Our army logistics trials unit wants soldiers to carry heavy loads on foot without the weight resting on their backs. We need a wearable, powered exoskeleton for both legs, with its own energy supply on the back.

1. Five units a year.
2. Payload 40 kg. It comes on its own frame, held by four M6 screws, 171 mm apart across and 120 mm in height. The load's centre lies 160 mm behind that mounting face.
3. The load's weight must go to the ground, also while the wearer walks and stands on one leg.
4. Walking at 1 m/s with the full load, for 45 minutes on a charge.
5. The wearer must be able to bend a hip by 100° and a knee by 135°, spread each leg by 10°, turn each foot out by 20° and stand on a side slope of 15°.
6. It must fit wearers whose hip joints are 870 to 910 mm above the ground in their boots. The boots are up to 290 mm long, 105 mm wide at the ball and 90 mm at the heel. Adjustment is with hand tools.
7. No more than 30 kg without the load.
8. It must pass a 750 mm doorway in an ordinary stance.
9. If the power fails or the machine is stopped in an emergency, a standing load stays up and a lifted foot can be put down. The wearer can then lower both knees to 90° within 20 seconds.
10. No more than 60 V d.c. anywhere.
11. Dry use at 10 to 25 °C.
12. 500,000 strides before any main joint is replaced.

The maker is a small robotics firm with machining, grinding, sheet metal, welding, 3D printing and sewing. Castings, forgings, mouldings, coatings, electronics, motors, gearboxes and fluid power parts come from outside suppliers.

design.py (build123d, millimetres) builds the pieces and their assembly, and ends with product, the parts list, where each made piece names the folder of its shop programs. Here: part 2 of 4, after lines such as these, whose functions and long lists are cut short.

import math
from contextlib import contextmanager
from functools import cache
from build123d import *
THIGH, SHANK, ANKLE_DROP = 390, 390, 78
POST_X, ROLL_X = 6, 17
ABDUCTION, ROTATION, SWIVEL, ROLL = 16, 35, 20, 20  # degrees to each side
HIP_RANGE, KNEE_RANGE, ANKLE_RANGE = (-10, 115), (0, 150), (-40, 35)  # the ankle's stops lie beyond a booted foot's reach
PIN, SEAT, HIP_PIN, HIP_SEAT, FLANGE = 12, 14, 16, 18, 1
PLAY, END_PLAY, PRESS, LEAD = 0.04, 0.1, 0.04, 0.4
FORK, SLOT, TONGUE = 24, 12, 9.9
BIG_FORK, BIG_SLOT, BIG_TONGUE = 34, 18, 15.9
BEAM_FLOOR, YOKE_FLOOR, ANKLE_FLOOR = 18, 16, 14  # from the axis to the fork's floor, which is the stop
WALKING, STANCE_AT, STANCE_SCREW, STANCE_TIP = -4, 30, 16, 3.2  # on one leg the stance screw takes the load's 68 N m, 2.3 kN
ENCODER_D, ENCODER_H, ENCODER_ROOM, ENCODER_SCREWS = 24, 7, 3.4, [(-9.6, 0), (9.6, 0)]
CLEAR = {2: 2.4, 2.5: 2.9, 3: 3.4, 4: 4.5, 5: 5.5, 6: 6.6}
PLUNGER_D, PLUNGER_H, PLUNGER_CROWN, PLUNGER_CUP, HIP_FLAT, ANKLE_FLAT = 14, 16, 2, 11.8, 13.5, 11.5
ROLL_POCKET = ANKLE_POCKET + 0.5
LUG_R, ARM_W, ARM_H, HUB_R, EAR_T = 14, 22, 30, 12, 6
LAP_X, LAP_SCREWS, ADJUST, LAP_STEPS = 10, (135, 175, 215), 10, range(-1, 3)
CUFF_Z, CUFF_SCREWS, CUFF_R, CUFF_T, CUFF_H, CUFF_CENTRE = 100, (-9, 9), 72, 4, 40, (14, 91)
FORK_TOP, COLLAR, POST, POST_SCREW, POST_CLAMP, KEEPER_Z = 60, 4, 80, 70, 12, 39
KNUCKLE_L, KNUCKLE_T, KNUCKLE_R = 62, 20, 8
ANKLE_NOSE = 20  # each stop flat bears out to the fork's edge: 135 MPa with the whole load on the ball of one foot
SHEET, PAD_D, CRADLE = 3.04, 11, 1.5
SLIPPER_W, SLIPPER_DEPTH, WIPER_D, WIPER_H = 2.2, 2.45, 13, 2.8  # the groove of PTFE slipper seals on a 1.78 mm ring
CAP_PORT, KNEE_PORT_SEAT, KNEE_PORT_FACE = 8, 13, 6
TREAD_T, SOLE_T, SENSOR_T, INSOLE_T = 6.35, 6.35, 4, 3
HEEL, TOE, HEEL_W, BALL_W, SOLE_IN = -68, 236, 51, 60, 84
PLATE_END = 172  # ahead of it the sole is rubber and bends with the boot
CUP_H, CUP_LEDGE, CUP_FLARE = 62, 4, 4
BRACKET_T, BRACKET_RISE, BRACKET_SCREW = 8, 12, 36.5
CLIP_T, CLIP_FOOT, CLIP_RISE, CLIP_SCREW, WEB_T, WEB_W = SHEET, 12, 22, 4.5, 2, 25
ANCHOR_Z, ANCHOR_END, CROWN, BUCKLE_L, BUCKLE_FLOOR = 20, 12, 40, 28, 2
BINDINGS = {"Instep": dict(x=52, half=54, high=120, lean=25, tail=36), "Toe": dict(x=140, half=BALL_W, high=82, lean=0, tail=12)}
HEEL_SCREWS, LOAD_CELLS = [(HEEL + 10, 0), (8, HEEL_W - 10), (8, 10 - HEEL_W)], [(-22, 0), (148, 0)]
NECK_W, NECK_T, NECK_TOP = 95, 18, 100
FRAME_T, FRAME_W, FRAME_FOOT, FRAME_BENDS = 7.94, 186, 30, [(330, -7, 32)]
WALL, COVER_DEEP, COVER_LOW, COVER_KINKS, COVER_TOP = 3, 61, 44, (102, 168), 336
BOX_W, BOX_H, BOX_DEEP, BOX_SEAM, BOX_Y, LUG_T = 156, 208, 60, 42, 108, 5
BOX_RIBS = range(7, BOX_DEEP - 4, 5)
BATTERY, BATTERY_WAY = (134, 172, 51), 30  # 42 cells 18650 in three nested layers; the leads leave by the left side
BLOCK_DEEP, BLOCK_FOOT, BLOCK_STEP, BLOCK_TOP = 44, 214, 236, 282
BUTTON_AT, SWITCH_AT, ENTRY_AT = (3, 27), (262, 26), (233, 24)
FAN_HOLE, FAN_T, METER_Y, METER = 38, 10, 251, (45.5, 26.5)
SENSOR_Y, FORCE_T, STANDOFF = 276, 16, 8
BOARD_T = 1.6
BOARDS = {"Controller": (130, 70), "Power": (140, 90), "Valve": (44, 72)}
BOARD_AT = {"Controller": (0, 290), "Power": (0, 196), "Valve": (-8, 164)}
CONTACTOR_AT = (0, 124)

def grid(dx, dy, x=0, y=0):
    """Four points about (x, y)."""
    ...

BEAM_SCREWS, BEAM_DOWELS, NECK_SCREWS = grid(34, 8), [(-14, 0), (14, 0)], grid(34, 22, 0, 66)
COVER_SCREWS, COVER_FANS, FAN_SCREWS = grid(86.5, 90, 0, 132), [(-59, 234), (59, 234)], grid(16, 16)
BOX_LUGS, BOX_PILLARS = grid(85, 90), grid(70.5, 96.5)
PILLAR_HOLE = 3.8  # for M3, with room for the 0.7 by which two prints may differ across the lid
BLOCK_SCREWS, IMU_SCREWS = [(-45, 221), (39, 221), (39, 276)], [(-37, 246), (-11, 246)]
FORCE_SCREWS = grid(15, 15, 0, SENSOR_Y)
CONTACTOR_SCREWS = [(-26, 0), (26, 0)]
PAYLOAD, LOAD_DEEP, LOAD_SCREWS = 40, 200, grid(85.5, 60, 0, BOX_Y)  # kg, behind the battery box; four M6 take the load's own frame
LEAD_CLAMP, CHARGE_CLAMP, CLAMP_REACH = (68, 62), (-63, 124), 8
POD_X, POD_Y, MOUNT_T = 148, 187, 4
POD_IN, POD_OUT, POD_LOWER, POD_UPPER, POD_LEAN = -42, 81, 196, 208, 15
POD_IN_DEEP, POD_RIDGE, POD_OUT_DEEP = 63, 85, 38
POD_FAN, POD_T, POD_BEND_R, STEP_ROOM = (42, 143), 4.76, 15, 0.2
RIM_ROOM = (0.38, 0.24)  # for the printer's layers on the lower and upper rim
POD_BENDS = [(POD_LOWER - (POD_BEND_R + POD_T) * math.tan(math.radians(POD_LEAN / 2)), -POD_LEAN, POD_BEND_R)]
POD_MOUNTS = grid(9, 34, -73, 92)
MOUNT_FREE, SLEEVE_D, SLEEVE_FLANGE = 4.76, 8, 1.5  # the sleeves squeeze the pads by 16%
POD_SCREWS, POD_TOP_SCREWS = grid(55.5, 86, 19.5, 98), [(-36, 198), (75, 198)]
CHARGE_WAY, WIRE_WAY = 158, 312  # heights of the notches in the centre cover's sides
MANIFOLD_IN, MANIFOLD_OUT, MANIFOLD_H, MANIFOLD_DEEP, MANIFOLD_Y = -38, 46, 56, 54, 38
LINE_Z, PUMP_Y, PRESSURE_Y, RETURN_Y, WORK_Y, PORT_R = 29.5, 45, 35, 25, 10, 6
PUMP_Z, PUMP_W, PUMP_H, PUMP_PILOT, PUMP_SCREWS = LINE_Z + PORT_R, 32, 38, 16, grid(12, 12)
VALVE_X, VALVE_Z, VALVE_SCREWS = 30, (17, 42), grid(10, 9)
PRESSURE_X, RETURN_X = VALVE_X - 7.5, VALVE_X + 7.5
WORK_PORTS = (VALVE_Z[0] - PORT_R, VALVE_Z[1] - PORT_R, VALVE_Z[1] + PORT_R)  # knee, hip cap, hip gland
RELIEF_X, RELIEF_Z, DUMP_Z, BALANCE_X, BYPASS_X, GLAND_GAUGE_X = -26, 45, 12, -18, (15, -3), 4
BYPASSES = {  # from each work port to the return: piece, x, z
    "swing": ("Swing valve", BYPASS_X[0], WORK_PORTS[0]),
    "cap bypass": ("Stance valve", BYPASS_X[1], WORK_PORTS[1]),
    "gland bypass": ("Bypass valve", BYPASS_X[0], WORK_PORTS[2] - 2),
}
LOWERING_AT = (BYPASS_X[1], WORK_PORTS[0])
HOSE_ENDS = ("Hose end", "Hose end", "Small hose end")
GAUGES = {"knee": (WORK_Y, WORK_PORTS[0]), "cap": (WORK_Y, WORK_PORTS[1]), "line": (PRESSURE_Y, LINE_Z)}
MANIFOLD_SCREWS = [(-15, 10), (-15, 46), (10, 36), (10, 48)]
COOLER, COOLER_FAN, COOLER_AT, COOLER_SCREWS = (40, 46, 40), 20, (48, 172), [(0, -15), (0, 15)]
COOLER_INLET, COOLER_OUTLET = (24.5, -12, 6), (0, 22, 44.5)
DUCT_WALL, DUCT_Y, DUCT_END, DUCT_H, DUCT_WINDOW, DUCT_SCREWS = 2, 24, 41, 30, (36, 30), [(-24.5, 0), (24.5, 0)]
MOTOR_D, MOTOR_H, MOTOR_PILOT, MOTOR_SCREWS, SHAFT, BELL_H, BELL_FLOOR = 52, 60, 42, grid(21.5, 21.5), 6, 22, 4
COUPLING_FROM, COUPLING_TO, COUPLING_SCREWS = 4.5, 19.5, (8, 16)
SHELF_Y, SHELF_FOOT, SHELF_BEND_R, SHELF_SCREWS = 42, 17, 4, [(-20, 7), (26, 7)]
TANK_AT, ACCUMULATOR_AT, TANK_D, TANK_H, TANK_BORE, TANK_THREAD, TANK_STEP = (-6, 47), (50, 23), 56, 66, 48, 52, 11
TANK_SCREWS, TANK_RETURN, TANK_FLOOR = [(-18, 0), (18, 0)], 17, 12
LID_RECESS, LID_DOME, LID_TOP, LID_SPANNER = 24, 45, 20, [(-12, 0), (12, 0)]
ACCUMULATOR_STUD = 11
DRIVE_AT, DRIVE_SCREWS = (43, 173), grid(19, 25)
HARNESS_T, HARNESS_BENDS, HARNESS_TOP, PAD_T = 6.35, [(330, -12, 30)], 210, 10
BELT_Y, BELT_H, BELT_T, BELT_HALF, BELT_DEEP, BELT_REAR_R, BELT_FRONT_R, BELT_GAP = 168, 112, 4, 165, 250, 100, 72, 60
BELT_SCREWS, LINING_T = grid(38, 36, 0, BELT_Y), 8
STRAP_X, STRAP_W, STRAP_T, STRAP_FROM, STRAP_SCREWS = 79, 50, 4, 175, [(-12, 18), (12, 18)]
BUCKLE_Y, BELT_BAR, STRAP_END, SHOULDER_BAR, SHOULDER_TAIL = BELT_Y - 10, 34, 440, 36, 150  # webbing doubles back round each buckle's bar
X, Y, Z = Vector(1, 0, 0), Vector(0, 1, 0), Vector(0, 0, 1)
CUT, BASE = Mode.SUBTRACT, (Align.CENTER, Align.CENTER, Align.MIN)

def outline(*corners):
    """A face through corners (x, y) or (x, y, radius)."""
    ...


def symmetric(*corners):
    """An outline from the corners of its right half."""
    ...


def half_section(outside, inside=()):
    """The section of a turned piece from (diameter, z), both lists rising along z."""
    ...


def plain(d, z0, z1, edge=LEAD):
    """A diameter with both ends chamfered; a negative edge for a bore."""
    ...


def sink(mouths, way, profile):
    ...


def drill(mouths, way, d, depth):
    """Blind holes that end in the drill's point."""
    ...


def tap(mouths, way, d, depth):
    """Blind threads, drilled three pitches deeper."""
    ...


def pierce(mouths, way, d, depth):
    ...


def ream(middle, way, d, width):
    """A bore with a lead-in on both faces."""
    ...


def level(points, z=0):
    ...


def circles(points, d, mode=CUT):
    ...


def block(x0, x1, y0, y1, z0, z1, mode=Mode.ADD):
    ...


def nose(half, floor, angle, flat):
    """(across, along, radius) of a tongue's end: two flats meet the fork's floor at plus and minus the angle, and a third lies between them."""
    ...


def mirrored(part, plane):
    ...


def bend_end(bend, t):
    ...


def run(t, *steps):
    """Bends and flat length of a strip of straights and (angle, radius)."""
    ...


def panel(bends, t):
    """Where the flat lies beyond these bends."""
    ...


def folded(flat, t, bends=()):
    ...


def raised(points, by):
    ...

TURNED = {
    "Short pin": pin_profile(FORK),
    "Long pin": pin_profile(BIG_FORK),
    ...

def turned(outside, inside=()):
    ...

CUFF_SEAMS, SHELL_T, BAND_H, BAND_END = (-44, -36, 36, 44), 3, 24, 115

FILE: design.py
def make_cuff_shell():
    with BuildPart() as shell:
        with BuildSketch():
            circles([CUFF_CENTRE], 2 * (CUFF_R + SHELL_T), Mode.ADD)
            add(outline((-100, 0), (100, 0), (100, 48), (-100, 48)), mode=Mode.INTERSECT)
            add(outline((LAP_X - 12, 0), (LAP_X + 12, 0), (LAP_X + 20, 24), (LAP_X - 14, 24)))
            circles([CUFF_CENTRE], 2 * CUFF_R)
            add(outline((-100, 44), (100, 44), (100, 60), (-100, 60)), mode=CUT)
        extrude(amount=CUFF_H / 2 - 2, both=True)
        with BuildSketch(Plane.YZ.offset(CUFF_CENTRE[0])):  # a narrower band runs on behind the thigh
            with Locations((CUFF_CENTRE[1] - CUFF_R - SHELL_T / 2, 0)):
                Rectangle(SHELL_T, BAND_H)
        revolve(axis=Axis((*CUFF_CENTRE, 0), -Z), revolution_arc=BAND_END)
        sink([(LAP_X, 0, z) for z in CUFF_SCREWS], Y, [(CLEAR[4], 0), (CLEAR[4], 10), (8, 10), (8, 25)])
        for angle in CUFF_SEAMS:  # stitch holes for the strap
            way = (-Y).rotate(Axis.Z, angle)
            pierce([Vector(*CUFF_CENTRE, z) + way * (CUFF_R - 1) for z in range(-12, 13, 6)], way, 2, SHELL_T + 2)
    return shell.part


CUFF_START, CUFF_WRAP, CUFF_LIFT, CUFF_BUCKLE = 7, 290, 3, 19  # the strap laps its own start and leaves a tail of 130 mm
CUFF_BENDS, CUFF_LENGTH = run(CUFF_T, 2, (CUFF_WRAP, CUFF_R - CUFF_T), CUFF_T, (190, CUFF_R - CUFF_T + CUFF_LIFT), 2)


def cuff_strap_flat():
    return symmetric((CUFF_H / 2, 0), (CUFF_H / 2, CUFF_LENGTH))


def make_cuff_strap():
    return folded(cuff_strap_flat(), CUFF_T, CUFF_BENDS)


# ======== Ankle and foot

KEEPER, KEEPER_WAY = 4, 4.3
KEEPER_SLOT = (PIN - PLAY) * math.sin(math.radians(SWIVEL) + math.asin(KEEPER / (PIN - PLAY)))


def make_shank_post():
    """Telescopes in the shank; the keeper pin in its slot holds the ankle on and ends the swivel."""
    with BuildPart() as post:
        revolve(half_section(*TURNED["Shank post"]), Axis.Z)
        pierce([(PIN / 2, 0, COLLAR + POST_SCREW)], -X, 5.1, PIN)
        with BuildSketch(Plane.XZ):
            with Locations((0, KEEPER_Z - FORK_TOP - FLANGE)):
                SlotOverall(KEEPER_SLOT, KEEPER_WAY)
        extrude(amount=PIN, both=True, mode=CUT)
    return post.part


def make_ankle_fork():
    with BuildPart() as fork:
        with BuildSketch(Plane.XZ):
            add(symmetric((LUG_R, -LUG_R, LUG_R), (LUG_R, FORK_TOP, 1)))
        extrude(amount=FORK / 2, both=True)
        ream((0, 0, 0), Y, SEAT, FORK)
        pierce([(a, FORK / 2, b) for a, b in ENCODER_SCREWS], -Y, 2, FORK)
        pierce([(0, FORK / 2, KEEPER_Z)], -Y, KEEPER, FORK)
        block(-20, 20, -SLOT / 2, SLOT / 2, -20, ANKLE_FLOOR, CUT)
        sink([(0, 0, FORK_TOP)], -Z, [(SEAT + 2 * LEAD, 0), (SEAT, LEAD), (SEAT, FORK_TOP - ANKLE_FLAT + 0.5)])  # for the swivel bush and the plunger
    return fork.part


def make_ankle_link():
    rear, front, foot = ROLL_X - KNUCKLE_L / 2, ROLL_X + KNUCKLE_L / 2, -ANKLE_DROP - KNUCKLE_T / 2
    with BuildPart() as link:
        with BuildSketch(Plane.XZ):
            toe_up, toe_down = (nose(ANKLE_NOSE, ANKLE_FLOOR, abs(angle), ANKLE_FLAT) for angle in ANKLE_RANGE)
            add(outline(*toe_up[:2], *toe_down[2:], (-ANKLE_NOSE, -6, 10), (rear, -26, 20), (rear, foot), (front, foot), (front, -62, 8), (ANKLE_NOSE, -29, 16)))
        extrude(amount=KNUCKLE_T / 2, both=True)
        fillet(link.edges().filter_by(Axis.X).group_by(Axis.Z)[0], KNUCKLE_R)
        for s in (-1, 1):
            block(-30, 30, s * TONGUE / 2, s * KNUCKLE_T, -LUG_R - 2, 20, CUT)
        ream((0, 0, 0), Y, PIN, TONGUE)
        ream((ROLL_X, 0, -ANKLE_DROP), X, SEAT, KNUCKLE_L)
        block(ROLL_X - BIG_SLOT / 2, ROLL_X + BIG_SLOT / 2, -20, 20, foot, ANKLE_FLOOR - ANKLE_DROP, CUT)
        pierce([(ROLL_X, 0, -ANKLE_DROP)], Z, PLUNGER_D, ROLL_POCKET)
        pierce([(-ANKLE_NOSE, 0, 0)], X, 4, ANKLE_NOSE)
    return link.part


def make_foot_bracket():
    with BuildPart() as bracket:
        with BuildSketch(Plane.XY.offset(-BRACKET_RISE)):
            RectangleRounded(2 * BRACKET_SCREW + 13, 2 * HUB_R, 6)
            circles([(-BRACKET_SCREW, 0), (BRACKET_SCREW, 0)], CLEAR[5])
        extrude(amount=-BRACKET_T)
        with BuildSketch(Plane.YZ):
            add(outline(*nose(HUB_R, ANKLE_FLOOR, ROLL, ANKLE_FLAT), (-HUB_R, -BRACKET_RISE), (HUB_R, -BRACKET_RISE)))
        extrude(amount=BIG_TONGUE / 2, both=True)
        ream((0, 0, 0), X, PIN, BIG_TONGUE)
        pierce([(0, HUB_R, 0)], -Y, 4, HUB_R)
    return bracket.part


def sole_outline(tab):
    """The left sole; turned over, it is the right one. The tab carries the foot bracket."""
    edge = [(HEEL, HEEL_W, HEEL_W - 2), (85, HEEL_W, 60), (120, BALL_W, 40), (188, BALL_W, 60), (TOE, 38, 40)]
    out = SOLE_IN + HUB_R + 1
    wing = [(HEEL, HEEL_W, 32), (-28, HEEL_W, 7), (-28, out, 7), (62, out, 7), (66, HEEL_W + 4, 12)]
    return outline(*(wing + edge[2:] if tab else edge), *[(x, -y, r) for x, y, r in reversed(edge)])


CLIP_REACH = CLIP_FOOT + 2 * CLIP_T
CLIP_SCREWS = [(b["x"], s * (b["half"] + CLIP_T - CLIP_REACH + CLIP_SCREW)) for b in BINDINGS.values() for s in (-1, 1)]


def sole_plate_flat():
    with BuildSketch() as flat:
        add(sole_outline(True))
        split(bisect_by=Plane.YZ.offset(PLATE_END), keep=Keep.BOTTOM)
        circles(CLIP_SCREWS + HEEL_SCREWS, 4)
        circles([(ROLL_X + s * BRACKET_SCREW, SOLE_IN) for s in (-1, 1)], 5)
    return flat.sketch


def toe_pad_flat():
    with BuildSketch() as flat:
        add(sole_outline(False))
        split(bisect_by=Plane.YZ.offset(PLATE_END), keep=Keep.TOP)
    return flat.sketch


def insole_flat():
    edge = [(HEEL + 18, 33, 31), (70, 33, 5), (76, 48, 5), (118, 54, 5), (124, 42, 3), (156, 42, 3), (162, BALL_W - 2, 5), (188, BALL_W - 2, 58), (TOE - 2, 36.5, 38)]
    return outline(*edge, *[(x, -y, r) for x, y, r in reversed(edge)])


def sensor_layer_flat():
    with BuildSketch() as flat:
        add(insole_flat())
        circles(LOAD_CELLS, 26)
        add(outline((LOAD_CELLS[0][0], -3), (LOAD_CELLS[1][0], -3), (LOAD_CELLS[1][0], 3), (36, 3, 8), (36, 36), (26, 36), (26, 3, 5), (LOAD_CELLS[0][0], 3)), mode=CUT)
    return flat.sketch


def make_tread():
    return folded(sole_outline(True), TREAD_T)


def make_sole_plate():
    return folded(sole_plate_flat(), SOLE_T)


def make_toe_pad():
    return folded(toe_pad_flat(), SOLE_T)


def make_sensor_layer():
    return folded(sensor_layer_flat(), SENSOR_T)


def make_insole():
    return folded(insole_flat(), INSOLE_T)


def make_heel_cup():
    """96 wide inside, with a flared rim that leads the boot's heel in."""

    def horseshoe(inset, front, z=0):
        w = HEEL_W - inset
        return Pos(0, 0, z) * outline((front, w), (HEEL + inset, w, w - 2), (HEEL + inset, -w, w - 2), (front, -w))

    with BuildPart() as cup:
        for inset, front, foot, mode in ((0, 24, 0, Mode.ADD), (3, 30, CUP_LEDGE, CUT)):
            loft([horseshoe(inset, front, foot), horseshoe(inset, front, CUP_H - 4 * CUP_FLARE), horseshoe(inset - CUP_FLARE, front, CUP_H)], ruled=True, mode=mode)
        extrude(horseshoe(16, 30), CUP_LEDGE, mode=CUT)
        with BuildSketch(Plane.XZ):
            add(outline((-28, CUP_H + 1), (25, CUP_H + 1), (25, 24)))
        extrude(amount=2 * HEEL_W, both=True, mode=CUT)
        sink(level(HEEL_SCREWS, CUP_LEDGE), -Z, [(9, 0), (CLEAR[4], 2.25), (CLEAR[4], CUP_LEDGE)])
    return cup.part


CLIP_BENDS, CLIP_LENGTH = run(CLIP_T, CLIP_FOOT, (90, CLIP_T), CLIP_RISE)


def strap_clip_flat():
    with BuildSketch() as flat:
        add(symmetric((11, 0, 2), (11, CLIP_LENGTH, 2)))
        circles([(0, CLIP_SCREW)], CLEAR[4])
        circles([(0, CLIP_LENGTH - CLIP_RISE - 2 * CLIP_T + ANCHOR_Z)], CLEAR[5])
    return flat.sketch


def make_strap_clip():
    return folded(strap_clip_flat(), CLIP_T, CLIP_BENDS)


def strap_plate_flat():
    with BuildSketch() as flat:
        RectangleRounded(22, 16, 3)
        circles([(0, 0)], 5)
    return flat.sketch


def make_strap_plate():
    """Its screw squeezes the webbing against the clip"""
    return folded(strap_plate_flat(), SHEET)


def binding_run(name, part):
    """The tab carries the buckle; the strap comes from the other side, passes through it and lies over the tab as a tail."""
    size, lift = BINDINGS[name], BUCKLE_FLOOR + WEB_T
    r = size["half"] - CROWN / 2
    leg = size["high"] - ANCHOR_Z + ANCHOR_END - r
    if part == "tab":
        return run(WEB_T, leg, (90, r - WEB_T), (CROWN + BUCKLE_L) / 2)
    return run(WEB_T, leg + lift, (90, r - WEB_T), CROWN, (90, r - WEB_T + lift), size["tail"])


def binding_flat(name, part):
    with BuildSketch() as flat:
        add(symmetric((WEB_W / 2, 0, 8), (WEB_W / 2, binding_run(name, part)[1], 5)))
        circles([(0, ANCHOR_END)], CLEAR[5])
    return flat.sketch


def binding(name, part):
    return folded(binding_flat(name, part), WEB_T, binding_run(name, part)[0])


def make_instep_strap():
    return binding("Instep", "strap")


def make_instep_tab():
    return binding("Instep", "tab")


def make_toe_strap():
    return binding("Toe", "strap")


def make_toe_tab():
    return binding("Toe", "tab")


# ======== Pack

FRAME_KNEE = bend_end(FRAME_BENDS[0], FRAME_T)
LEANING = Pos(0, 0, -FRAME_T) * panel(FRAME_BENDS, FRAME_T) * Pos(0, FRAME_KNEE, FRAME_T)


def board_holes(name):
    x, y = (size / 2 - 4 for size in BOARDS[name])
    return grid(x, y) + [(0, -y), (0, y)] * (x > 50)


def shifted(points, by):
    return [(x + by[0], y + by[1]) for x, y in points]


CLAMPS = [(3, LEAD_CLAMP), (3, (-LEAD_CLAMP[0], LEAD_CLAMP[1])), (4, CHARGE_CLAMP)]


def clamp_screw(x, y):
    return x - math.copysign(CLAMP_REACH, x), y


def back_frame_flat():
    half = FRAME_W / 2
    with BuildSketch() as flat:
        top = [(half, BLOCK_FOOT - 4, 8), (42, BLOCK_FOOT - 4, 4), (42, BLOCK_TOP, 4), (-36, BLOCK_TOP, 4), (-60, 256, 4), (-60, BLOCK_FOOT - 4, 4), (-half, BLOCK_FOOT - 4, 8)]
        add(outline((-half, FRAME_FOOT, 4), (half, FRAME_FOOT, 4), *raised(top, FRAME_KNEE)))
        with Locations(BOARD_AT["Power"]):  # air and the force sensor's lead pass here
            RectangleRounded(90, 66, 14, mode=CUT)
        circles(NECK_SCREWS, CLEAR[6])
        circles(FORCE_SCREWS, CLEAR[5])
        circles(COVER_SCREWS, CLEAR[3])
        circles(raised(BLOCK_SCREWS, FRAME_KNEE), 4)
        circles([(s * (POD_X + x), POD_Y + y) for x, y in POD_MOUNTS for s in (-1, 1)], 5)
        circles(raised(BOX_LUGS, FRAME_KNEE + BOX_Y) + shifted(CONTACTOR_SCREWS, CONTACTOR_AT), 4)
        circles(raised(LOAD_SCREWS, FRAME_KNEE), 6)
        circles(raised(IMU_SCREWS, FRAME_KNEE) + [clamp_screw(*p) for _, p in CLAMPS], 3)
        for name in ("Controller", "Power"):
            circles(shifted(board_holes(name), BOARD_AT[name]), 3)
    return flat.sketch


def make_back_frame():
    return folded(back_frame_flat(), FRAME_T, FRAME_BENDS)


def fan_opening(face):
    """face: on the cover's outside, z outward."""
    pierce([face.origin], -face.z_dir, FAN_HOLE, WALL + 0.5)
    sink([face.from_local_coords(p) for p in FAN_SCREWS], -face.z_dir, [(6.8, 0), (CLEAR[3], 1.7), (CLEAR[3], WALL + 0.5)])


def insert_bosses(plane, points):
    with BuildSketch(plane) as bosses:
        with Locations(*points):
            RectangleRounded(10, 10, 2)
    extrude(bosses.sketch, 12)
    pierce([plane.from_local_coords(p) for p in points], plane.z_dir, 4, 8)


def make_centre_cover():
    def side(inset, front):
        rise = math.tan(math.radians(-FRAME_BENDS[0][1]))
        deep, low, top = COVER_DEEP - inset, COVER_LOW - inset, COVER_TOP - inset
        return Plane.YZ * outline((FRAME_FOOT + inset, front), (FRAME_FOOT + inset, low), (COVER_KINKS[0], low), (COVER_KINKS[1], deep), (top + deep * rise, deep), (top + front * rise, front))

    half = FRAME_W / 2
    with BuildPart() as cover:
        extrude(side(0, 0), half, both=True)
        fillet([e for e in cover.edges() if e.center().Z > 1 and abs(e.center().X) > 1], 2)
        extrude(side(WALL, -1), half - WALL, both=True, mode=CUT)
        insert_bosses(Plane.XY, COVER_SCREWS)
        for x, y in COVER_FANS:
            fan_opening(Plane((x, y, COVER_DEEP)))
        with Locations((0, METER_Y, COVER_DEEP)):
            Box(*METER, 4 * WALL, mode=CUT)
        block(-NECK_W / 2 - 0.5, NECK_W / 2 + 0.5, 0, FRAME_FOOT + 5, 0, NECK_T + 0.5, CUT)
        for s in (-1, 1):  # cable ways and air inlets
            block(s * 58, s * 78, 0, FRAME_FOOT + 5, 0, 30, CUT)
            block(s * (half - 5), s * (half + 1), WIRE_WAY - 12, WIRE_WAY + 12, 0, 32, CUT)
            block(s * 78, s * 90, COVER_TOP - 5, COVER_TOP + 10, 0, 43, CUT)
        block(half - 5, half + 1, CHARGE_WAY - 3, CHARGE_WAY + 3, 0, 25, CUT)
        with Locations(*[(x, COVER_TOP, 50) for x in range(-20, 71, 15)]):
            Box(8, 30, 8, mode=CUT)
    return cover.part


def box_shell(z0, z1, floor):
    """Half of the battery's case, with a pillar in each corner; floor: the z of its closed side."""
    with BuildPart() as shell:
        with BuildSketch(Plane.XY.offset(z0)):
            RectangleRounded(BOX_W, BOX_H, 5)
        extrude(amount=z1 - z0)
        chamfer(shell.edges().filter_by_position(Axis.Z, floor, floor), 1)
        with BuildSketch(Plane.XY.offset(z0 + (WALL if floor == z0 else 0))):
            RectangleRounded(BOX_W - 2 * WALL, BOX_H - 2 * WALL, 5 - WALL)
            with Locations(*grid(BOX_W / 2, BOX_H / 2)):
                RectangleRounded(29, 29, 4, mode=CUT)
        extrude(amount=z1 - z0 - WALL, mode=CUT)
        with BuildSketch(Plane.XZ):  # ribs along both sides
            with Locations(*[(s * BOX_W / 2, z) for s in (-1, 1) for z in BOX_RIBS if z0 < z < z1]):
                RegularPolygon(1.3, 4)
        extrude(amount=BOX_H, both=True, mode=CUT)
    return shell.part


def make_battery_box():
    with BuildPart() as box:
        add(box_shell(0, BOX_SEAM, 0))
        with BuildSketch():
            for x, y in BOX_LUGS:
                s = math.copysign(1, x)
                add(outline((x - s * 9, y - 8), (x + s * 8, y - 8, 8), (x + s * 8, y + 8, 8), (x - s * 9, y + 8)))
            circles(BOX_LUGS, CLEAR[4])
        extrude(amount=LUG_T)
        with BuildSketch(Plane.XY.offset(WALL)):  # the battery's tray
            Rectangle(BATTERY[0] + 4.6, BATTERY[1] + 4.6)
            Rectangle(BATTERY[0] + 0.6, BATTERY[1] + 0.6, mode=CUT)
        extrude(amount=12)
        sink(level(BOX_PILLARS), Z, [(6.5, 0), (6.5, BOX_SEAM - 8), (PILLAR_HOLE, BOX_SEAM - 8), (PILLAR_HOLE, BOX_SEAM)])
        block(-BOX_W / 2 - 1, -BOX_W / 2 + 5, BATTERY_WAY - 3, BATTERY_WAY + 3, 28, BOX_SEAM, CUT)
    return box.part


def make_battery_lid():
    with BuildPart() as lid:
        add(box_shell(BOX_SEAM, BOX_DEEP, BOX_DEEP))
        chamfer(lid.faces().sort_by(Axis.Z)[0].outer_wire().edges(), 0.7)
        pierce(level(BOX_PILLARS, BOX_SEAM), Z, 4, 8)
    return lid.part


BATTERY_PAD_T = 4  # squeezed 25% by the lid


def battery_pad_flat():
    return symmetric((50, -70, 8), (50, 70, 8))


def make_battery_pad():
    return folded(battery_pad_flat(), BATTERY_PAD_T)


BLOCK_RIGHT, BLOCK_WALL, BLOCK_GRIP = 46, 4, 38


def make_top_block():
    left, right, w = -64, BLOCK_RIGHT, BLOCK_WALL
    with BuildPart() as top:
        with BuildSketch():
            add(outline((-52, BLOCK_FOOT, 2), (right, BLOCK_FOOT, 2), (right, BLOCK_TOP, 2), (-36, BLOCK_TOP, 3), (left, 255, 3), (left, BLOCK_STEP, 2), (-52, BLOCK_STEP, 6.5)))
        extrude(amount=BLOCK_DEEP)
        block(left, right, BLOCK_FOOT, BLOCK_STEP, BLOCK_DEEP - 3, BLOCK_DEEP, CUT)
        with BuildSketch():
            low, high = BLOCK_FOOT + 12, BLOCK_TOP - w
            roof = [(right - w, high - 7, 7), (17, high - 7, 2), (15, high, 7), (-33, high, 7), (left + 8, 255, 7)]
            add(outline((-46, low, 7), (right - w, low, 7), *roof, (left + 8, BLOCK_STEP + 5, 7), (-46, BLOCK_STEP + 1, 2)))
        extrude(amount=BLOCK_DEEP - 6, mode=CUT)
        sink(level(BLOCK_SCREWS), Z, [(CLEAR[4], 0), (CLEAR[4], BLOCK_GRIP), (7.6, BLOCK_GRIP), (7.6, BLOCK_DEEP)])
        pierce([(BUTTON_AT[0], BLOCK_TOP, BUTTON_AT[1])], -Y, 16, w + 1)
        pierce([(right, *SWITCH_AT), (right, *ENTRY_AT)], -X, 12, w + 7)
    return top.part


# ======== Pods

POD_TOP = Pos(0, POD_LOWER, 0) * Rot(X=-POD_LEAN)
POD_FOOT = POD_TOP.inverse()
POD_STRETCH = 1 / math.cos(math.radians(POD_LEAN))
POD_KNEE = bend_end(POD_BENDS[0], POD_T) - (POD_LOWER - POD_BENDS[0][0])


def pod_facet(x, y, upper):
    """A plane on the outer (x > 0) or inner facet of the right pod, z outward."""
    stretch = POD_STRETCH if upper else 1
    slope = stretch * ((POD_OUT_DEEP - POD_RIDGE) / POD_OUT if x > 0 else (POD_IN_DEEP - POD_RIDGE) / POD_IN)
    facet = Plane((x, y, POD_RIDGE * stretch + slope * x), x_dir=(1, 0, slope), z_dir=(-slope, 0, 1))
    return facet if upper else Plane(POD_FOOT * facet.location)


def pod_body(inset):
    """Two five-sided prisms that meet at the crease."""
    roof = [(POD_IN, POD_IN_DEEP), (0, POD_RIDGE), (POD_OUT, POD_OUT_DEEP)]
    with BuildSketch(Plane.XZ) as crease:
        add(outline((POD_IN, -2 * inset), *[(x, z * POD_STRETCH) for x, z in roof], (POD_OUT, -2 * inset)))
        if inset:
            offset(amount=-inset, kind=Kind.INTERSECTION)
    with BuildPart() as body:
        extrude(crease.sketch, POD_LOWER - inset * POD_STRETCH, dir=-Plane(POD_FOOT).y_dir)
        extrude(crease.sketch, POD_UPPER - inset, dir=Y)
    return body.part


@cache
def make_right_pod_cover():
    with BuildPart() as cover:
        add(pod_body(0))
        add(pod_body(WALL), mode=CUT)
        insert_bosses(Plane(POD_FOOT), POD_SCREWS)
        insert_bosses(Plane.XY, POD_TOP_SCREWS)
        fan_opening(pod_facet(*POD_FAN, True))
        for facet, count, length in ((pod_facet(-20, 143, True), 10, 20), (pod_facet(41, 66, False), 5, 44)):
            with BuildSketch(facet):
                with GridLocations(0, 10, 1, count):
                    SlotOverall(length, 4.5)
            extrude(amount=-WALL - 0.5, mode=CUT)
        with Locations(pod_facet(*POD_FAN, True)):  # room for the layers' steps under the fan
            block(-20.5, 20.5, -20.5, 20.5, -WALL - 1, STEP_ROOM - WALL, CUT)
        block(POD_IN - 1, POD_OUT + 1, -1, POD_UPPER + 1, -1, RIM_ROOM[1], CUT)
        with Locations(POD_FOOT):  # hose and cable ways
            block(POD_IN - 1, POD_OUT + 1, -1, POD_LOWER + 1, -1, RIM_ROOM[0], CUT)
            block(VALVE_X - 6, VALVE_X + 6, -1, MANIFOLD_Y, 0, WORK_PORTS[2] + 6, CUT)
            block(BALANCE_X, LOWERING_AT[0] + 7.5, -1, MANIFOLD_Y, 0, LOWERING_AT[1] + 7.5, CUT)
            block(BALANCE_X - 9, BALANCE_X + 9, -1, MANIFOLD_Y, 0, LINE_Z + 9, CUT)
            block(POD_IN - 1, POD_IN + 4, WIRE_WAY - POD_Y - 12, WIRE_WAY - POD_Y + 30, 0, 34, CUT)
    return cover.part


def make_left_pod_cover():
    return mirrored(make_right_pod_cover(), Plane.YZ)


def handed(sketch, hand):
    return sketch if hand > 0 else sketch.mirror(Plane.YZ)


def pod_plate_flat(hand):
    with BuildSketch() as flat:
        low, high = POD_MOUNTS[0][1] - 14, POD_MOUNTS[2][1] + 14
        flange = [(POD_IN, high, 8), (-91, high, 5), (-91, low, 5), (POD_IN, low, 8)]
        add(outline((POD_IN, 0, 2), (POD_OUT, 0, 2), (POD_OUT, POD_KNEE + POD_UPPER, 2), (POD_IN, POD_KNEE + POD_UPPER, 2), *flange))
        circles(POD_MOUNTS, SLEEVE_D + 1)
        circles(raised(MANIFOLD_SCREWS, MANIFOLD_Y), CLEAR[5])
        circles(POD_SCREWS + shifted(COOLER_SCREWS, COOLER_AT) + raised(POD_TOP_SCREWS, POD_KNEE), CLEAR[3])
        circles(raised(SHELF_SCREWS, POD_KNEE + SHELF_Y), 4)
        circles(raised(shifted(DRIVE_SCREWS, DRIVE_AT) + shifted(board_holes("Valve"), BOARD_AT["Valve"]), POD_KNEE), 3)
        with Locations((COOLER_AT[0], POD_KNEE + DUCT_Y)):  # the cooler's intake
            RectangleRounded(*DUCT_WINDOW, 5, mode=CUT)
            circles(DUCT_SCREWS, 3)
    return handed(flat.sketch, hand)


def make_right_pod_plate():
    return folded(pod_plate_flat(1), POD_T, POD_BENDS)


def make_left_pod_plate():
    return folded(pod_plate_flat(-1), POD_T, POD_BENDS)


def pod_mount_flat():
    with BuildSketch() as flat:
        RectangleRounded(36, 26, 4)
        circles([(-9, 0), (9, 0)], SLEEVE_D)
    return flat.sketch


def make_pod_mount():
    return folded(pod_mount_flat(), MOUNT_FREE)


# ======== Power unit

SHELF_BENDS = [(SHELF_FOOT, 90, SHELF_BEND_R)]
SHELF_TOP = SHELF_Y + SHELF_FOOT + SHELF_BEND_R + SHEET

def shelf_flat(hand):
    zero = bend_end(SHELF_BENDS[0], SHEET) - SHELF_BEND_R - SHEET
    with BuildSketch() as flat:
        add(outline((-28, 0, 3), (64, 0, 3), *raised([(64, 36, 5), (14, 72, 5), (-14, 72, 5), (-28, 60, 5)], zero)))
        circles(SHELF_SCREWS + raised(shifted([p[::-1] for p in TANK_SCREWS], TANK_AT), zero), CLEAR[4])
        with Locations((TANK_AT[0] + TANK_RETURN / 2, TANK_AT[1] + zero)):
            SlotCenterToCenter(TANK_RETURN, 17, mode=CUT)
        circles(raised([ACCUMULATOR_AT], zero), 10.5)
    return handed(flat.sketch, hand)


def make_right_shelf():
    return folded(shelf_flat(1), SHEET, SHELF_BENDS)


def make_left_shelf():
    return folded(shelf_flat(-1), SHEET, SHELF_BENDS)


def make_air_duct():
    """A hood from the plate's window to the cooler's upper end, so that the cooler breathes only room air."""

    def side(inset):
        foot, lip = ((POD_FOOT * Pos(0, COOLER_AT[1] + COOLER[1] / 2 + 0.4 - inset, z)).position for z in (-5, COOLER[2] - inset))
        return Plane.YZ * outline((foot.Y, foot.Z), (DUCT_END - inset, foot.Z), (DUCT_END - inset, DUCT_H - inset, 18 - inset), (lip.Y, lip.Z))

    with BuildPart() as duct:
        extrude(side(0), COOLER[0] / 2, both=True)
        split(bisect_by=Plane.XY)
        with BuildSketch():
            with Locations((0, DUCT_Y)):
                SlotCenterToCenter(2 * DUCT_SCREWS[1][0], 9)
                circles(DUCT_SCREWS, CLEAR[3])
        extrude(amount=DUCT_WALL)
        extrude(side(DUCT_WALL), COOLER[0] / 2 - DUCT_WALL, both=True, mode=CUT)
    return duct.part


GALLERIES = [  # x, y, depth
    (PRESSURE_X, PRESSURE_Y, VALVE_Z[1]),
    (RETURN_X, RETURN_Y, VALVE_Z[1]),
    (RELIEF_X, PUMP_Y, RELIEF_Z),
    (RELIEF_X, RETURN_Y, RELIEF_Z),
    *((x, RETURN_Y, BYPASSES["gland bypass"][2]) for x in BYPASS_X),
]
LINE, PLUG_D, PLUG_L, VALVE_SEAT, SOLENOID_SEAT, CHECK_SEAT, WORK_BORE, INLET = 5.3, 6, 5, 4.5, 5.1, 5.1, 3.8, 6
PLUGS = [  # each drilling's mouth, and the way out of it
    *(((MANIFOLD_IN, y, LINE_Z), -X) for y in (PUMP_Y, PRESSURE_Y, RETURN_Y)),
    ((MANIFOLD_OUT, RETURN_Y, LINE_Z), X),
    ((MANIFOLD_OUT, WORK_Y, WORK_PORTS[2]), X),
    *(((x, y, 0), -Z) for x, y, _ in GALLERIES),
]


@cache
def make_right_manifold():
    """Three lines run along x: from the pump, from the filter to the servo valves, and back to the cooler."""
    top, rear, length = MANIFOLD_H, MANIFOLD_DEEP, MANIFOLD_OUT - MANIFOLD_IN
    with BuildPart() as manifold:
        block(MANIFOLD_IN, MANIFOLD_OUT, 0, top, 0, rear)
        drill([(MANIFOLD_IN, PUMP_Y, LINE_Z)], X, LINE, -MANIFOLD_IN)
        pierce([(MANIFOLD_IN, y, LINE_Z) for y in (PRESSURE_Y, RETURN_Y)], X, LINE, length)
        for x, y, depth in GALLERIES:
            drill([(x, y, 0)], Z, LINE, depth)

        # The pump's inlet, and its outlet with the check valve
        tap([(0, PUMP_Y, rear)], -Z, 10, 7)
        drill([(0, PUMP_Y, rear)], -Z, INLET, rear - PUMP_Z - PORT_R)
        drill([(0, top, PUMP_Z + PORT_R)], -Y, INLET + 0.5, top - PUMP_Y + 2)
        drill([(0, top, LINE_Z)], -Y, CHECK_SEAT, top - PUMP_Y)

        # On the pump's gallery: filter, relief valve, dump valve and accumulator
        tap([(RELIEF_X, top, z) for z in (LINE_Z, RELIEF_Z)], -Y, 10, 7)
        tap([(RELIEF_X, top, DUMP_Z)], -Y, 8, 7)
        drill([(RELIEF_X, top, LINE_Z)], -Y, VALVE_SEAT, top - PRESSURE_Y)
        drill([(RELIEF_X, top, RELIEF_Z)], -Y, VALVE_SEAT, top - RETURN_Y)
        drill([(RELIEF_X, top, DUMP_Z)], -Y, SOLENOID_SEAT, top - RETURN_Y)
        tap([(RELIEF_X, PUMP_Y, rear)], -Z, 5, 5.5)

        # The servo valves' ports, and the work ports with their hoses
        drill([(PRESSURE_X, top, z) for z in VALVE_Z], -Y, WORK_BORE, top - PRESSURE_Y)
        drill([(RETURN_X, top, z) for z in VALVE_Z], -Y, VALVE_SEAT, top - RETURN_Y)
        pierce([(VALVE_X, 0, z) for z in WORK_PORTS], Y, WORK_BORE, top)
        for z, end in zip(WORK_PORTS, HOSE_ENDS):
            tap([(VALVE_X, 0, z)], Y, CARTRIDGES[end][0], 6)

        # A branch from each work port passes its sensor and its valves to the return
        for z, x in zip(WORK_PORTS, (BYPASS_X[1], BYPASS_X[1], GLAND_GAUGE_X)):
            drill([(MANIFOLD_OUT, WORK_Y, z)], -X, LINE, MANIFOLD_OUT - x)
        valves = [(x, 0, z) for *_, x, z in (*BYPASSES.values(), LOWERING_AT)]
        tap(valves, Y, 8, 7)
        drill(valves, Y, SOLENOID_SEAT, RETURN_Y)
        tap([(MANIFOLD_OUT, y, z) for y, z in GAUGES.values()], -X, 8, 6)
        tap([(GLAND_GAUGE_X, WORK_Y, rear)], -Z, 8, 6)

        # On the return: cooler, filling coupling and balance hose
        tap([(MANIFOLD_OUT, RETURN_Y, VALVE_Z[0])], -X, 8, 6)
        tap([(BYPASS_X[1], RETURN_Y, rear)], -Z, 8, 6)
        tap([(BALANCE_X, 0, LINE_Z)], Y, 10, 7)
        drill([(BALANCE_X, 0, LINE_Z)], Y, CHECK_SEAT, RETURN_Y)

        # Each plug is set on a shoulder, in a seat that no port breaks into
        for mouth, out in PLUGS:
            drill([mouth], -out, PLUG_D, PLUG_L)

        tap([(x, top, PUMP_Z + z) for x, z in PUMP_SCREWS], -Y, 3, 9)
        tap([(VALVE_X + x, top, z + dz) for z in VALVE_Z for x, dz in VALVE_SCREWS], -Y, 3, 6)
        tap(level(MANIFOLD_SCREWS), Z, 5, 10)
    return manifold.part


def make_left_manifold():
    return mirrored(make_right_manifold(), Plane.YZ)


def make_bell_housing():
    with BuildPart() as bell:
        with BuildSketch():
            RectangleRounded(MOTOR_D, MOTOR_D, 4)
            circles(PUMP_SCREWS, CLEAR[3])
            circles([(0, 0)], PUMP_PILOT)
            circles([(s * RELIEF_X, PORT_R) for s in (-1, 1)], SEATED["Pressure filter"][3] + 1)  # the filter rises through one of these
        extrude(amount=BELL_H)
        pierce([(0, 0, BELL_H)], -Z, MOTOR_PILOT, BELL_H - BELL_FLOOR)
        tap(level(MOTOR_SCREWS, BELL_H), -Z, 3, 8)
        pierce([(0, -MOTOR_D / 2, z) for z in COUPLING_SCREWS], Y, 5.5, 7)  # for the coupling's key
    return bell.part


def make_coupling():
    with BuildPart() as coupling:
        revolve(half_section(*TURNED["Coupling"]), Axis.Z)
        pierce([(0, -7, z) for z in COUPLING_SCREWS], Y, 3, 7)
    return coupling.part


def make_tank():
    with BuildPart() as tank:
        revolve(half_section(*TURNED["Tank"]), Axis.Z)
        tap(level(TANK_SCREWS), Z, 4, 7)
        pierce([(0, TANK_RETURN, 0)], Z, 8, TANK_FLOOR)
    return tank.part


def make_tank_lid():
    with BuildPart() as lid:
        revolve(half_section(*TURNED["Tank lid"]), Axis.Z)
        drill(level(LID_SPANNER, LID_TOP), -Z, 4.2, 3)  # for a pin spanner
    return lid.part


def board(name):
    with BuildPart() as bare:
        with BuildSketch():
            Rectangle(*BOARDS[name])
            circles(board_holes(name), 3.2)
        extrude(amount=BOARD_T)
    return bare.part


def make_controller_board():
    return board("Controller")


def make_power_board():
    return board("Power")


def make_valve_board():
    return board("Valve")


# ======== Harness

HARNESS_KNEE = bend_end(HARNESS_BENDS[0], HARNESS_T)
HARNESS_UPPER = panel(HARNESS_BENDS, HARNESS_T) * Pos(0, HARNESS_KNEE, 0)
PAD_BENDS = [(*HARNESS_BENDS[0][:2], HARNESS_BENDS[0][2] - PAD_T)]


def harness_plate_flat():
    wide = STRAP_X + STRAP_W / 2 - 2
    with BuildSketch() as flat:
        add(symmetric((52, BELT_Y - BELT_H / 2, 10), *raised([(52, 130, 30), (wide, STRAP_FROM, 10), (wide, HARNESS_TOP, 8)], HARNESS_KNEE)))
        with Locations((0, HARNESS_KNEE + 100)):
            RectangleRounded(54, 140, 20, mode=CUT)
        circles(FORCE_SCREWS, CLEAR[5])
        circles(BELT_SCREWS + [p for s in (-1, 1) for p in shifted(STRAP_SCREWS, (s * STRAP_X, HARNESS_KNEE + STRAP_FROM))], 4)
    return flat.sketch


def make_harness_plate():
    return folded(harness_plate_flat(), HARNESS_T, HARNESS_BENDS)


def back_pad_flat():
    with BuildSketch() as flat:
        add(symmetric((70, BELT_Y + BELT_H / 2 + 4, 20), (70, HARNESS_KNEE + STRAP_FROM - 6, 20)))
        circles(FORCE_SCREWS, 12)
    return flat.sketch


def make_back_pad():
    return folded(back_pad_flat(), PAD_T, PAD_BENDS)


def belt_run(t, inset):
    half = [BELT_HALF - BELT_FRONT_R - BELT_GAP, (90, BELT_FRONT_R - inset - t), BELT_DEEP - BELT_FRONT_R - BELT_REAR_R, (90, BELT_REAR_R - inset - t)]
    return run(t, *half, 2 * (BELT_HALF - BELT_REAR_R), *half[::-1])


BELT_BENDS, BELT_LENGTH = belt_run(BELT_T, 0)
LINING_BENDS, LINING_LENGTH = belt_run(LINING_T, BELT_T)


def waist_belt_flat():
    with BuildSketch() as flat:
        add(symmetric((BELT_H / 2, 0, 6), (BELT_H / 2, BELT_LENGTH, 6)))
        circles([(y - BELT_Y, BELT_LENGTH / 2 + x) for x, y in BELT_SCREWS], CLEAR[4])
    return flat.sketch


def make_waist_belt():
    return folded(waist_belt_flat(), BELT_T, BELT_BENDS)


def belt_pad_flat():
    with BuildSketch() as flat:
        add(symmetric((BELT_H / 2 - 2, 2, 8), (BELT_H / 2 - 2, LINING_LENGTH - 2, 8)))
        circles([(y - BELT_Y, LINING_LENGTH / 2 + x) for x, y in BELT_SCREWS], 12)
    return flat.sketch


def make_belt_pad():
    return folded(belt_pad_flat(), LINING_T, LINING_BENDS)


def shoulder_run():
    """Up the harness plate, over the shoulder and down the chest to its buckle."""
    rise, over, down = 52, (-90 - HARNESS_BENDS[0][1], 90), (-90, 95)
    bends, length = run(STRAP_T, rise, over, down)
    end = (HARNESS_UPPER * Pos(0, STRAP_FROM, -STRAP_T) * panel(bends, STRAP_T) * Pos(0, length, 0)).position
    return run(STRAP_T, rise, over, BELT_DEEP + end.Z, down, end.Y - STRAP_END)


STRAP_BENDS, STRAP_LENGTH = shoulder_run()


def shoulder_strap_flat():
    with BuildSketch() as flat:
        add(symmetric((STRAP_W / 2, 0, 5), (STRAP_W / 2, STRAP_LENGTH - 80, 20), (WEB_W / 2, STRAP_LENGTH - 40, 20), (WEB_W / 2, STRAP_LENGTH, 3)))
        circles(STRAP_SCREWS, CLEAR[4])
    return flat.sketch


def make_shoulder_strap():
    return folded(shoulder_strap_flat(), STRAP_T, STRAP_BENDS)


FOLD = (180, WEB_T)
BELT_FLAT, WEBBING_FOOT = BELT_HALF - BELT_FRONT_R - BELT_BAR, BUCKLE_Y + STRAP_W / 2 + 2
WEBBING = {  # width, bends, length
    "Belt": (STRAP_W, *run(WEB_T, 4, (-35, BELT_FRONT_R), BELT_FLAT, FOLD, BELT_FLAT, (60, BELT_FRONT_R + 3 * WEB_T), 8)),
    "Shoulder": (WEB_W, *run(WEB_T, STRAP_END - SHOULDER_BAR - WEBBING_FOOT, FOLD, SHOULDER_TAIL)),
}


def webbing_flat(name):
    width, _, length = WEBBING[name]
    return symmetric((width / 2, 0), (width / 2, length, 5))


def make_belt_webbing():
    return folded(webbing_flat("Belt"), WEB_T, WEBBING["Belt"][1])


def make_shoulder_webbing():
    return folded(webbing_flat("Shoulder"), WEB_T, WEBBING["Shoulder"][1])


# ======== Bought parts

HEADS = {2: (3.8, 1.5), 2.5: (4.5, 2), 3: (5.5, 2.5), 4: (7, 3), 5: (8.5, 4), 6: (10, 5)}  # head diameter, key


def rod(d, z0, z1, mode=Mode.ADD, at=(0, 0)):
    with Locations((*at, z0)):
        Cylinder(d / 2, z1 - z0, align=BASE, mode=mode)


def hexagon(across, z0, z1, mode=Mode.ADD):
    with BuildSketch(Plane.XY.offset(z0)) as six:
        RegularPolygon(across / 2, 6, major_radius=False)
    extrude(six.sketch, z1 - z0, mode=mode)


def make_standard(designation):
    """A catalogue part, to its sizes."""
    kind, size = designation.split()
    d, length, *_ = [float(v) for v in size.lstrip("M").split("x")] + [0]
    shank = [(0.76 * d, -length), (d, 0.12 * d - length)]
    with BuildPart() as part:
        if kind == "ISO4762":
            head, key = HEADS[d]
            revolve(half_section([*shank, (d, 0), (head, 0), (head, 0.9 * d), (0.9 * head, d)]), Axis.Z)
            hexagon(key, 0.45 * d, d, CUT)
        elif kind == "ISO7380":
            revolve(half_section([*shank, (d, 0), (1.9 * d, 0), (1.9 * d, 0.08 * d), (1.72 * d, 0.22 * d), (0.85 * d, 0.55 * d)]), Axis.Z)
            hexagon(d / 2 + 0.5, 0.2 * d, d, CUT)
        elif kind == "ISO10642":
            revolve(half_section([*shank, (d, -0.62 * d), (2.24 * d, 0)]), Axis.Z)
            hexagon(d / 2 + 0.5, -0.44 * d, 0, CUT)
        elif kind == "ISO4026":
            revolve(half_section([*shank, (d, 0)]), Axis.Z)
            hexagon(d / 2, -d / 2, 0, CUT)
        elif kind == "ISO2338":
            revolve(half_section(plain(d, 0, length, d / 10)), Axis.Z)
        elif kind == "ISO7089":
            outer, inner, t = {4: (9, 4.3, 0.8), 8: (16, 8.4, 1.6)}[d]
            rod(outer, 0, t)
            rod(inner, 0, t, CUT)
        elif kind == "ISO4035":
            hexagon(16, 0, 5)
            rod(d, 0, 5, CUT)
        elif kind == "DIN6799":
            rod(12, 0, 0.7)
            rod(d, 0, 0.7, CUT)
            block(0, d, -2.6, 2.6, 0, 0.7, CUT)
        elif kind == "INSERT":
            rod(d + 1, -length, 0)
            rod(d, -length, 0, CUT)
        elif kind == "ORING":
            Torus((d + length) / 2, length / 2)
        elif kind == "MAGNET":
            rod(d, 0, length)
    return part.part


def bush(bore, length, flange):
    """A plain one lies about z = 0; a flanged one stands on its flange's back."""
    d = bore + 2 + PRESS
    if flange:
        return turned([(flange, -FLANGE), (flange, 0), (d, 0), *plain(d, 0, length, 0.3)[2:]], plain(bore, -FLANGE, length, -0.3))
    return turned(plain(d, -length / 2, length / 2, 0.3), plain(bore, -length / 2, length / 2, -0.3))


def slipper(face, way):
    half, back = SLIPPER_W / 2 - 0.25, face + way * 2 * (SLIPPER_DEPTH + 0.4)
    return turned(*([(d, -half), (d, half)] for d in (max(face, back), min(face, back))))


def make_standoff():
    with BuildPart() as standoff:
        hexagon(5, 0, STANDOFF)
        rod(3, -3, 0)
        rod(3, 2, STANDOFF, CUT)
    return standoff.part


def make_fan_frame():
    with BuildPart() as frame:
        with BuildSketch():
            RectangleRounded(40, 40, 3)
            circles([(0, 0)], FAN_HOLE)
            circles(FAN_SCREWS, 3)
        extrude(amount=-FAN_T)
        with BuildSketch():
            with PolarLocations(14.5, 4, 45):
                Rectangle(11, 2)
            circles([(0, 0)], 19)
        extrude(amount=-1.5)
    return frame.part


def make_fan_motor():
    return turned([(14, -8), (14, -1.5), (19, -1.5), (19, 1.5)], [(0, -8), (0, 1), (7, 1), (7, 1.5)])


def make_fan_impeller():
    with BuildPart() as impeller:
        rod(19, -9.5, -2)
        with Locations((0, 0, -5.7)), PolarLocations(13, 7):
            Box(9.6, 9, 0.8, rotation=(35, 0, 0))
        rod(14.2, -8.1, -2, CUT)
    return impeller.part


def make_voltmeter():
    w, h = METER[0] / 2 - 0.1, METER[1] / 2 - 0.1
    with BuildPart() as meter:
        block(-24, 24, -14.5, 14.5, 0, 2)
        chamfer(meter.edges().group_by(Axis.Z)[-1], 1.2)
        block(-19, 19, -10, 10, 1.5, 2, CUT)
        block(-w, w, -h, h, -18, 0)
        for s in (-1, 1):
            with BuildSketch(Plane.XZ):
                add(outline((s * w, -WALL - 0.1), (s * (w + 0.6), -WALL - 0.1), (s * w, -8)))
            extrude(amount=5, both=True)
    return meter.part


def make_battery():
    with BuildPart() as battery:
        Box(*BATTERY, align=BASE)
        fillet(battery.edges(), 3)
    return battery.part


def make_contactor():
    with BuildPart() as contactor:
        with BuildSketch():
            SlotOverall(64, 14)
            circles(CONTACTOR_SCREWS, CLEAR[4])
        extrude(amount=3)
        block(-19, 19, -14, 14, 0, 32)
    return contactor.part


def make_attitude_sensor():
    with BuildPart() as sensor:
        block(-17, 17, -12, 12, 0, 3)
        block(-9, 9, -12, 12, 3, 11)
        pierce([(-13, 0, 0), (13, 0, 0)], Z, CLEAR[3], 3)
    return sensor.part


def make_force_sensor():
    with BuildPart() as sensor:
        revolve(half_section(plain(56, 0, FORCE_T, 1)), Axis.Z)
        pierce([(x, y - SENSOR_Y, 0) for x, y in FORCE_SCREWS], Z, 5, FORCE_T)
    return sensor.part


def make_stop_button():
    return turned([(14, -20), (14, -8), (16, -8), (16, 0), (20, 0), (20, 3), (13, 3), (13, 6), (28, 6), (28, 16), (25, 18)])


def make_main_switch():
    return turned([(10, -16), (10, -8), (12, -8), (12, 0), (15, 0), (15, 3), (10, 3), (10, 11), (8, 12)])


def make_cable_gland():
    with BuildPart() as gland:
        revolve(half_section([(12, -8), (12, 5.5), (16.7, 5.5), (16.7, 16), (12, 22)], [(5, -8), (5, 22)]), Axis.Z)
        hexagon(15, 0, 3.5)
        rod(5, 0, 4, CUT)
    return gland.part


def make_encoder(d=ENCODER_D, room=SEAT, holes=ENCODER_SCREWS):
    with BuildPart() as encoder:
        revolve(half_section([(d, 0), (d, ENCODER_H - 2), (d - 10, ENCODER_H - 2), (d - 11, ENCODER_H)], [(room, 0), (room, ENCODER_ROOM), (0, ENCODER_ROOM), (0, ENCODER_H)]), Axis.Z)
        pierce(level(holes), Z, 2.2, ENCODER_H)
    return encoder.part


def make_load_cell():
    return turned([(25, 0), (25, 3), (8, 3), (8, SENSOR_T)])


SHAFT_FLAT = 2.5


def make_pump():
    with BuildPart() as pump:
        with BuildSketch():
            RectangleRounded(PUMP_W, PUMP_W, 3)
            circles(PUMP_SCREWS, CLEAR[3])
        extrude(amount=PUMP_H)
        rod(PUMP_PILOT - 0.05, PUMP_H, PUMP_H + 3)
        rod(SHAFT + 0.05, 12, PUMP_H + 3, CUT)
        rod(16.2, 14, 30, CUT)
        drill([(0, -PORT_R, 0)], Z, INLET, 8)
        drill([(0, PORT_R, 0)], Z, 4, 8)
    return pump.part


def make_pump_shaft():
    with BuildPart() as shaft:
        rod(SHAFT - 0.02, 12.1, PUMP_H + 11.5)
        rod(16, 14.1, 29.9)
        block(-3, 3, -SHAFT_FLAT, -3, PUMP_H + 4, PUMP_H + 12, CUT)
    return shaft.part


def make_motor():
    with BuildPart() as motor:
        with BuildSketch():
            RectangleRounded(MOTOR_D, MOTOR_D, 4)
            circles(MOTOR_SCREWS, CLEAR[3])
        extrude(amount=5)
        rod(MOTOR_D - 1, 5, MOTOR_H)
        rod(MOTOR_PILOT - 0.05, -2, 0)
        rod(SHAFT + 0.05, -2, MOTOR_H - 3, CUT)
        rod(27, 8, MOTOR_H - 10, CUT)
    return motor.part


def make_motor_rotor():
    with BuildPart() as rotor:
        rod(SHAFT - 0.02, -9.5, MOTOR_H - 3.1)
        rod(26, 8.1, MOTOR_H - 10.1)
        block(-3, 3, -SHAFT_FLAT, -3, -10, -2.5, CUT)
    return rotor.part


def make_servo_valve():
    with BuildPart() as valve:
        Box(26, 24, 20, align=BASE)
        block(-6.5, 6.5, -11, 11, 20, 33)
        fillet(valve.edges().group_by(Axis.Z)[-1], 2)
        pierce(level(VALVE_SCREWS), Z, CLEAR[3], 20)
    return valve.part


def cartridge(thread, stud, across, body, length, bore=0):
    """A screw-in sensor, coupling or hose end: its stud points down from z = 0."""
    with BuildPart() as part:
        rod(thread, -stud, 0)
        hexagon(across, 0, 4)
        revolve(half_section(plain(body, 4, length, 0.6)), Axis.Z)
        if bore:
            rod(bore, -stud, length, CUT)
    return part.part


NOSE, NOSE_SEAL = 18, 4


def seated(thread, stud, across, body, length, bore, way=0, button=0):
    """A cartridge that is driven by its top. Its nose crosses one line and seals in the bore that leads on to the other; way: its own bore at rest."""
    with BuildPart() as valve:
        rod(thread, -stud, 0)
        revolve(half_section(plain(body, 0, length - 4, 0.6)), Axis.Z)
        hexagon(across, length - 4, length)
        rod(max(bore - 1.3, way + 0.8), NOSE_SEAL - NOSE, 0)
        rod(bore - PLAY, -NOSE, NOSE_SEAL - NOSE)
        if way:
            rod(way, -NOSE, -8, CUT)
            pierce([(-bore, 0, -10)], X, way - 0.4, 2 * bore)
        if button:
            revolve(half_section([(across - 1, length), *plain(across - 1, length, length + button, 1)[2:]]), Axis.Z)
    return valve.part


def make_oil_cooler():
    """Air passes down y, from the duct toward the long slots. Of its two inlets the inner one stays plugged."""
    w, half, h = COOLER[0] / 2, COOLER[1] / 2, COOLER[2]
    with BuildPart() as cooler:
        block(-w, w, -half - COOLER_FAN, half, 0, h)
        with BuildSketch(Plane.XZ.offset(-half)):
            with Locations((0, h / 2)), GridLocations(0, 7, 1, 4):
                Rectangle(2 * w - 8, 5)
        extrude(amount=2 * half + 1, mode=CUT)
        with BuildSketch(Plane.XZ.offset(half)):
            circles([(0, h / 2)], FAN_HOLE, Mode.ADD)
            circles([(0, h / 2)], 20)
        extrude(amount=COOLER_FAN, mode=CUT)
        for x, y, z in (COOLER_INLET, (-COOLER_INLET[0], *COOLER_INLET[1:]), COOLER_OUTLET):
            way = Y * math.copysign(1, -y)
            add(Plane((x, y, z), z_dir=way).location * turned(plain(9.4, 0, 18, 0.6)))
            pierce([(x, y, z)], way, 4.5, 15)
        pierce(level(COOLER_SCREWS), Z, 3, 6)
    return cooler.part


def thrust_screw(length):
    with BuildPart() as screw:
        revolve(half_section([(STANCE_TIP, -length), (4, 0.8 - length), (4.6, 0.8 - length), (6, 1.5 - length), (6, 0)]), Axis.Z)
        hexagon(3, -3, 0, CUT)
    return screw.part


def make_keeper_pin():
    with BuildPart() as keeper:
        revolve(half_section(plain(KEEPER + PRESS, 0, FORK), [(2.4, 0), (2.4, FORK)]), Axis.Z)
    return keeper.part


def lead_clamp(d):
    """A P-clip: the lead runs along y, and the screw lies on +x."""
    with BuildPart() as clamp:
        with BuildSketch(Plane.XZ):
            add(outline((0, 0), (CLAMP_REACH + 4, 0), (CLAMP_REACH + 4, 2), (0, 2)))
            circles([(0, d / 2 + 1)], d + 1.9, Mode.ADD)
            circles([(0, d / 2 + 1)], d)
        extrude(amount=4, both=True)
        pierce([(CLAMP_REACH, 0, 0)], Z, CLEAR[3], 2)
    return clamp.part


HOSE, HOSE_PITCH, HOSE_RISE, HOSE_CLAMP_H = 7, 14, 22, 27  # the pressure hoses are 4 mm inside


def make_hose_clamp():
    """Two hoses run along y, with the screw between them."""
    with BuildPart() as clamp:
        with BuildSketch(Plane.XZ):
            add(symmetric((13, 0), (13, HOSE_CLAMP_H, 3)))
            circles([(s * HOSE_PITCH / 2, HOSE_RISE) for s in (-1, 1)], HOSE)
        extrude(amount=5, both=True)
        pierce([(0, 0, 0)], Z, CLEAR[4], HOSE_CLAMP_H)
    return clamp.part


LEAD_RISE = 2.5


def make_lead_clip():
    with BuildPart() as clip:
        with BuildSketch(Plane.XZ):
            add(symmetric((5, 0), (5, 1), (2.5, 1), (2.5, 2 * LEAD_RISE, 2)))
            circles([(0, LEAD_RISE)], 3)
            add(symmetric((0.9, LEAD_RISE), (0.9, 3 * LEAD_RISE)), mode=CUT)
        extrude(amount=5, both=True)
    return clip.part


SEATED = {
    "Relief valve": (10, 5.5, 10, 13, 18, VALVE_SEAT),
    "Pressure filter": (10, 5.5, 10, 16, 34, VALVE_SEAT, 2.4),
    "Bypass valve": (8, 4.5, 10, 17, 19, SOLENOID_SEAT, 3.4),
    "Stance valve": (8, 4.5, 10, 17, 19, SOLENOID_SEAT, 3.4),
    "Swing valve": (8, 4.5, 10, 17, 19, SOLENOID_SEAT),
    "Lowering valve": (8, 4.5, 10, 12, 33, SOLENOID_SEAT, 0, 8),
}
CARTRIDGES = {
    "Pressure sensor": (8, 4.5, 10, 9.5, 16),
    "Filling coupling": (8, 4.5, 12, 11.5, 20),
    "Hose end": (8, 4.5, 10, 9.6, 20, 4),
    "Small hose end": (5, 4, 9, 8.8, 20, 2.5),
    "Balance hose end": (10, 5.5, 13, 12.8, 24, 5),
    "Suction nipple": (10, 9, 13, 11, 18, 6),
    "Return nipple": (8, 9, 11, 9, 18, 4.5),
}
ELBOWS = {
    "Knee fitting": (CAP_PORT, 4.5, 12, 10.5, 80),
    "Cap elbow": (CAP_PORT, 4.5, 11, 8, 20),
    "Hip elbow": (5, 4, 9.6, 7, 16),
    "Tank elbow": (10, 5.5, 13, 13, 20),
    "Return elbow": (8, 4.5, 11, 8, 20),
}


def elbow(thread, stud, body, rise, tail, sleeves=()):
    """A swivel elbow: its stud points down from z = 0, its tail along x."""
    with BuildPart() as part:
        rod(thread, -stud, 0)
        rod(body - 0.2, 0, rise)
        block(-body / 2, body / 2, -body / 2, body / 2, rise - body / 2, rise + body / 2)
        chamfer(part.edges().group_by(Axis.Z)[-1], 1)
        for d, x0, x1 in ((body - 1, 0, tail), *sleeves):
            add(Plane((0, 0, rise), z_dir=X).location * turned(plain(d, x0, x1, 0.6)))
        pierce([(0, 0, -stud)], Z, thread / 2, stud + rise + 1)
        pierce([(0, 0, rise)], X, thread * 0.48, tail)
    return part.part


def make_knee_fitting():
    return elbow(*ELBOWS["Knee fitting"], ((12, 10, 26), (13, 32, 44), (12, 50, 80)))


def make_accumulator():
    return turned([(10, -ACCUMULATOR_STUD), (10, 0), (28, 0), (32, 2), (32, 54), (27, 60), (16, 62)], [(5, -ACCUMULATOR_STUD), (5, -4), (0, -4), (0, 62)])


def make_servo_drive():
    with BuildPart() as drive:
        with BuildSketch():
            RectangleRounded(46, 58, 2)
            circles(DRIVE_SCREWS, CLEAR[3])
        extrude(amount=3)
        block(-22, 22, -20, 20, 3, 22)
        block(-15, 15, -29, -20, 3, 16)
    return drive.part


def ladder_lock(x, width):
    """In a buckle that lies along x: the webbing comes in on z = 0, goes round the bar at x and leaves under the lip."""
    s, half = math.copysign(1, x), width / 2 + 0.5
    block(x - s * 6, x + s * 8, -half, half, -2, 11, CUT)
    block(x, x + s * 20, -half, half, -2, 4 * WEB_T, CUT)
    with Locations((x, 0, 2 * WEB_T)):
        Cylinder(WEB_T, 2 * half, rotation=(90, 0, 0))
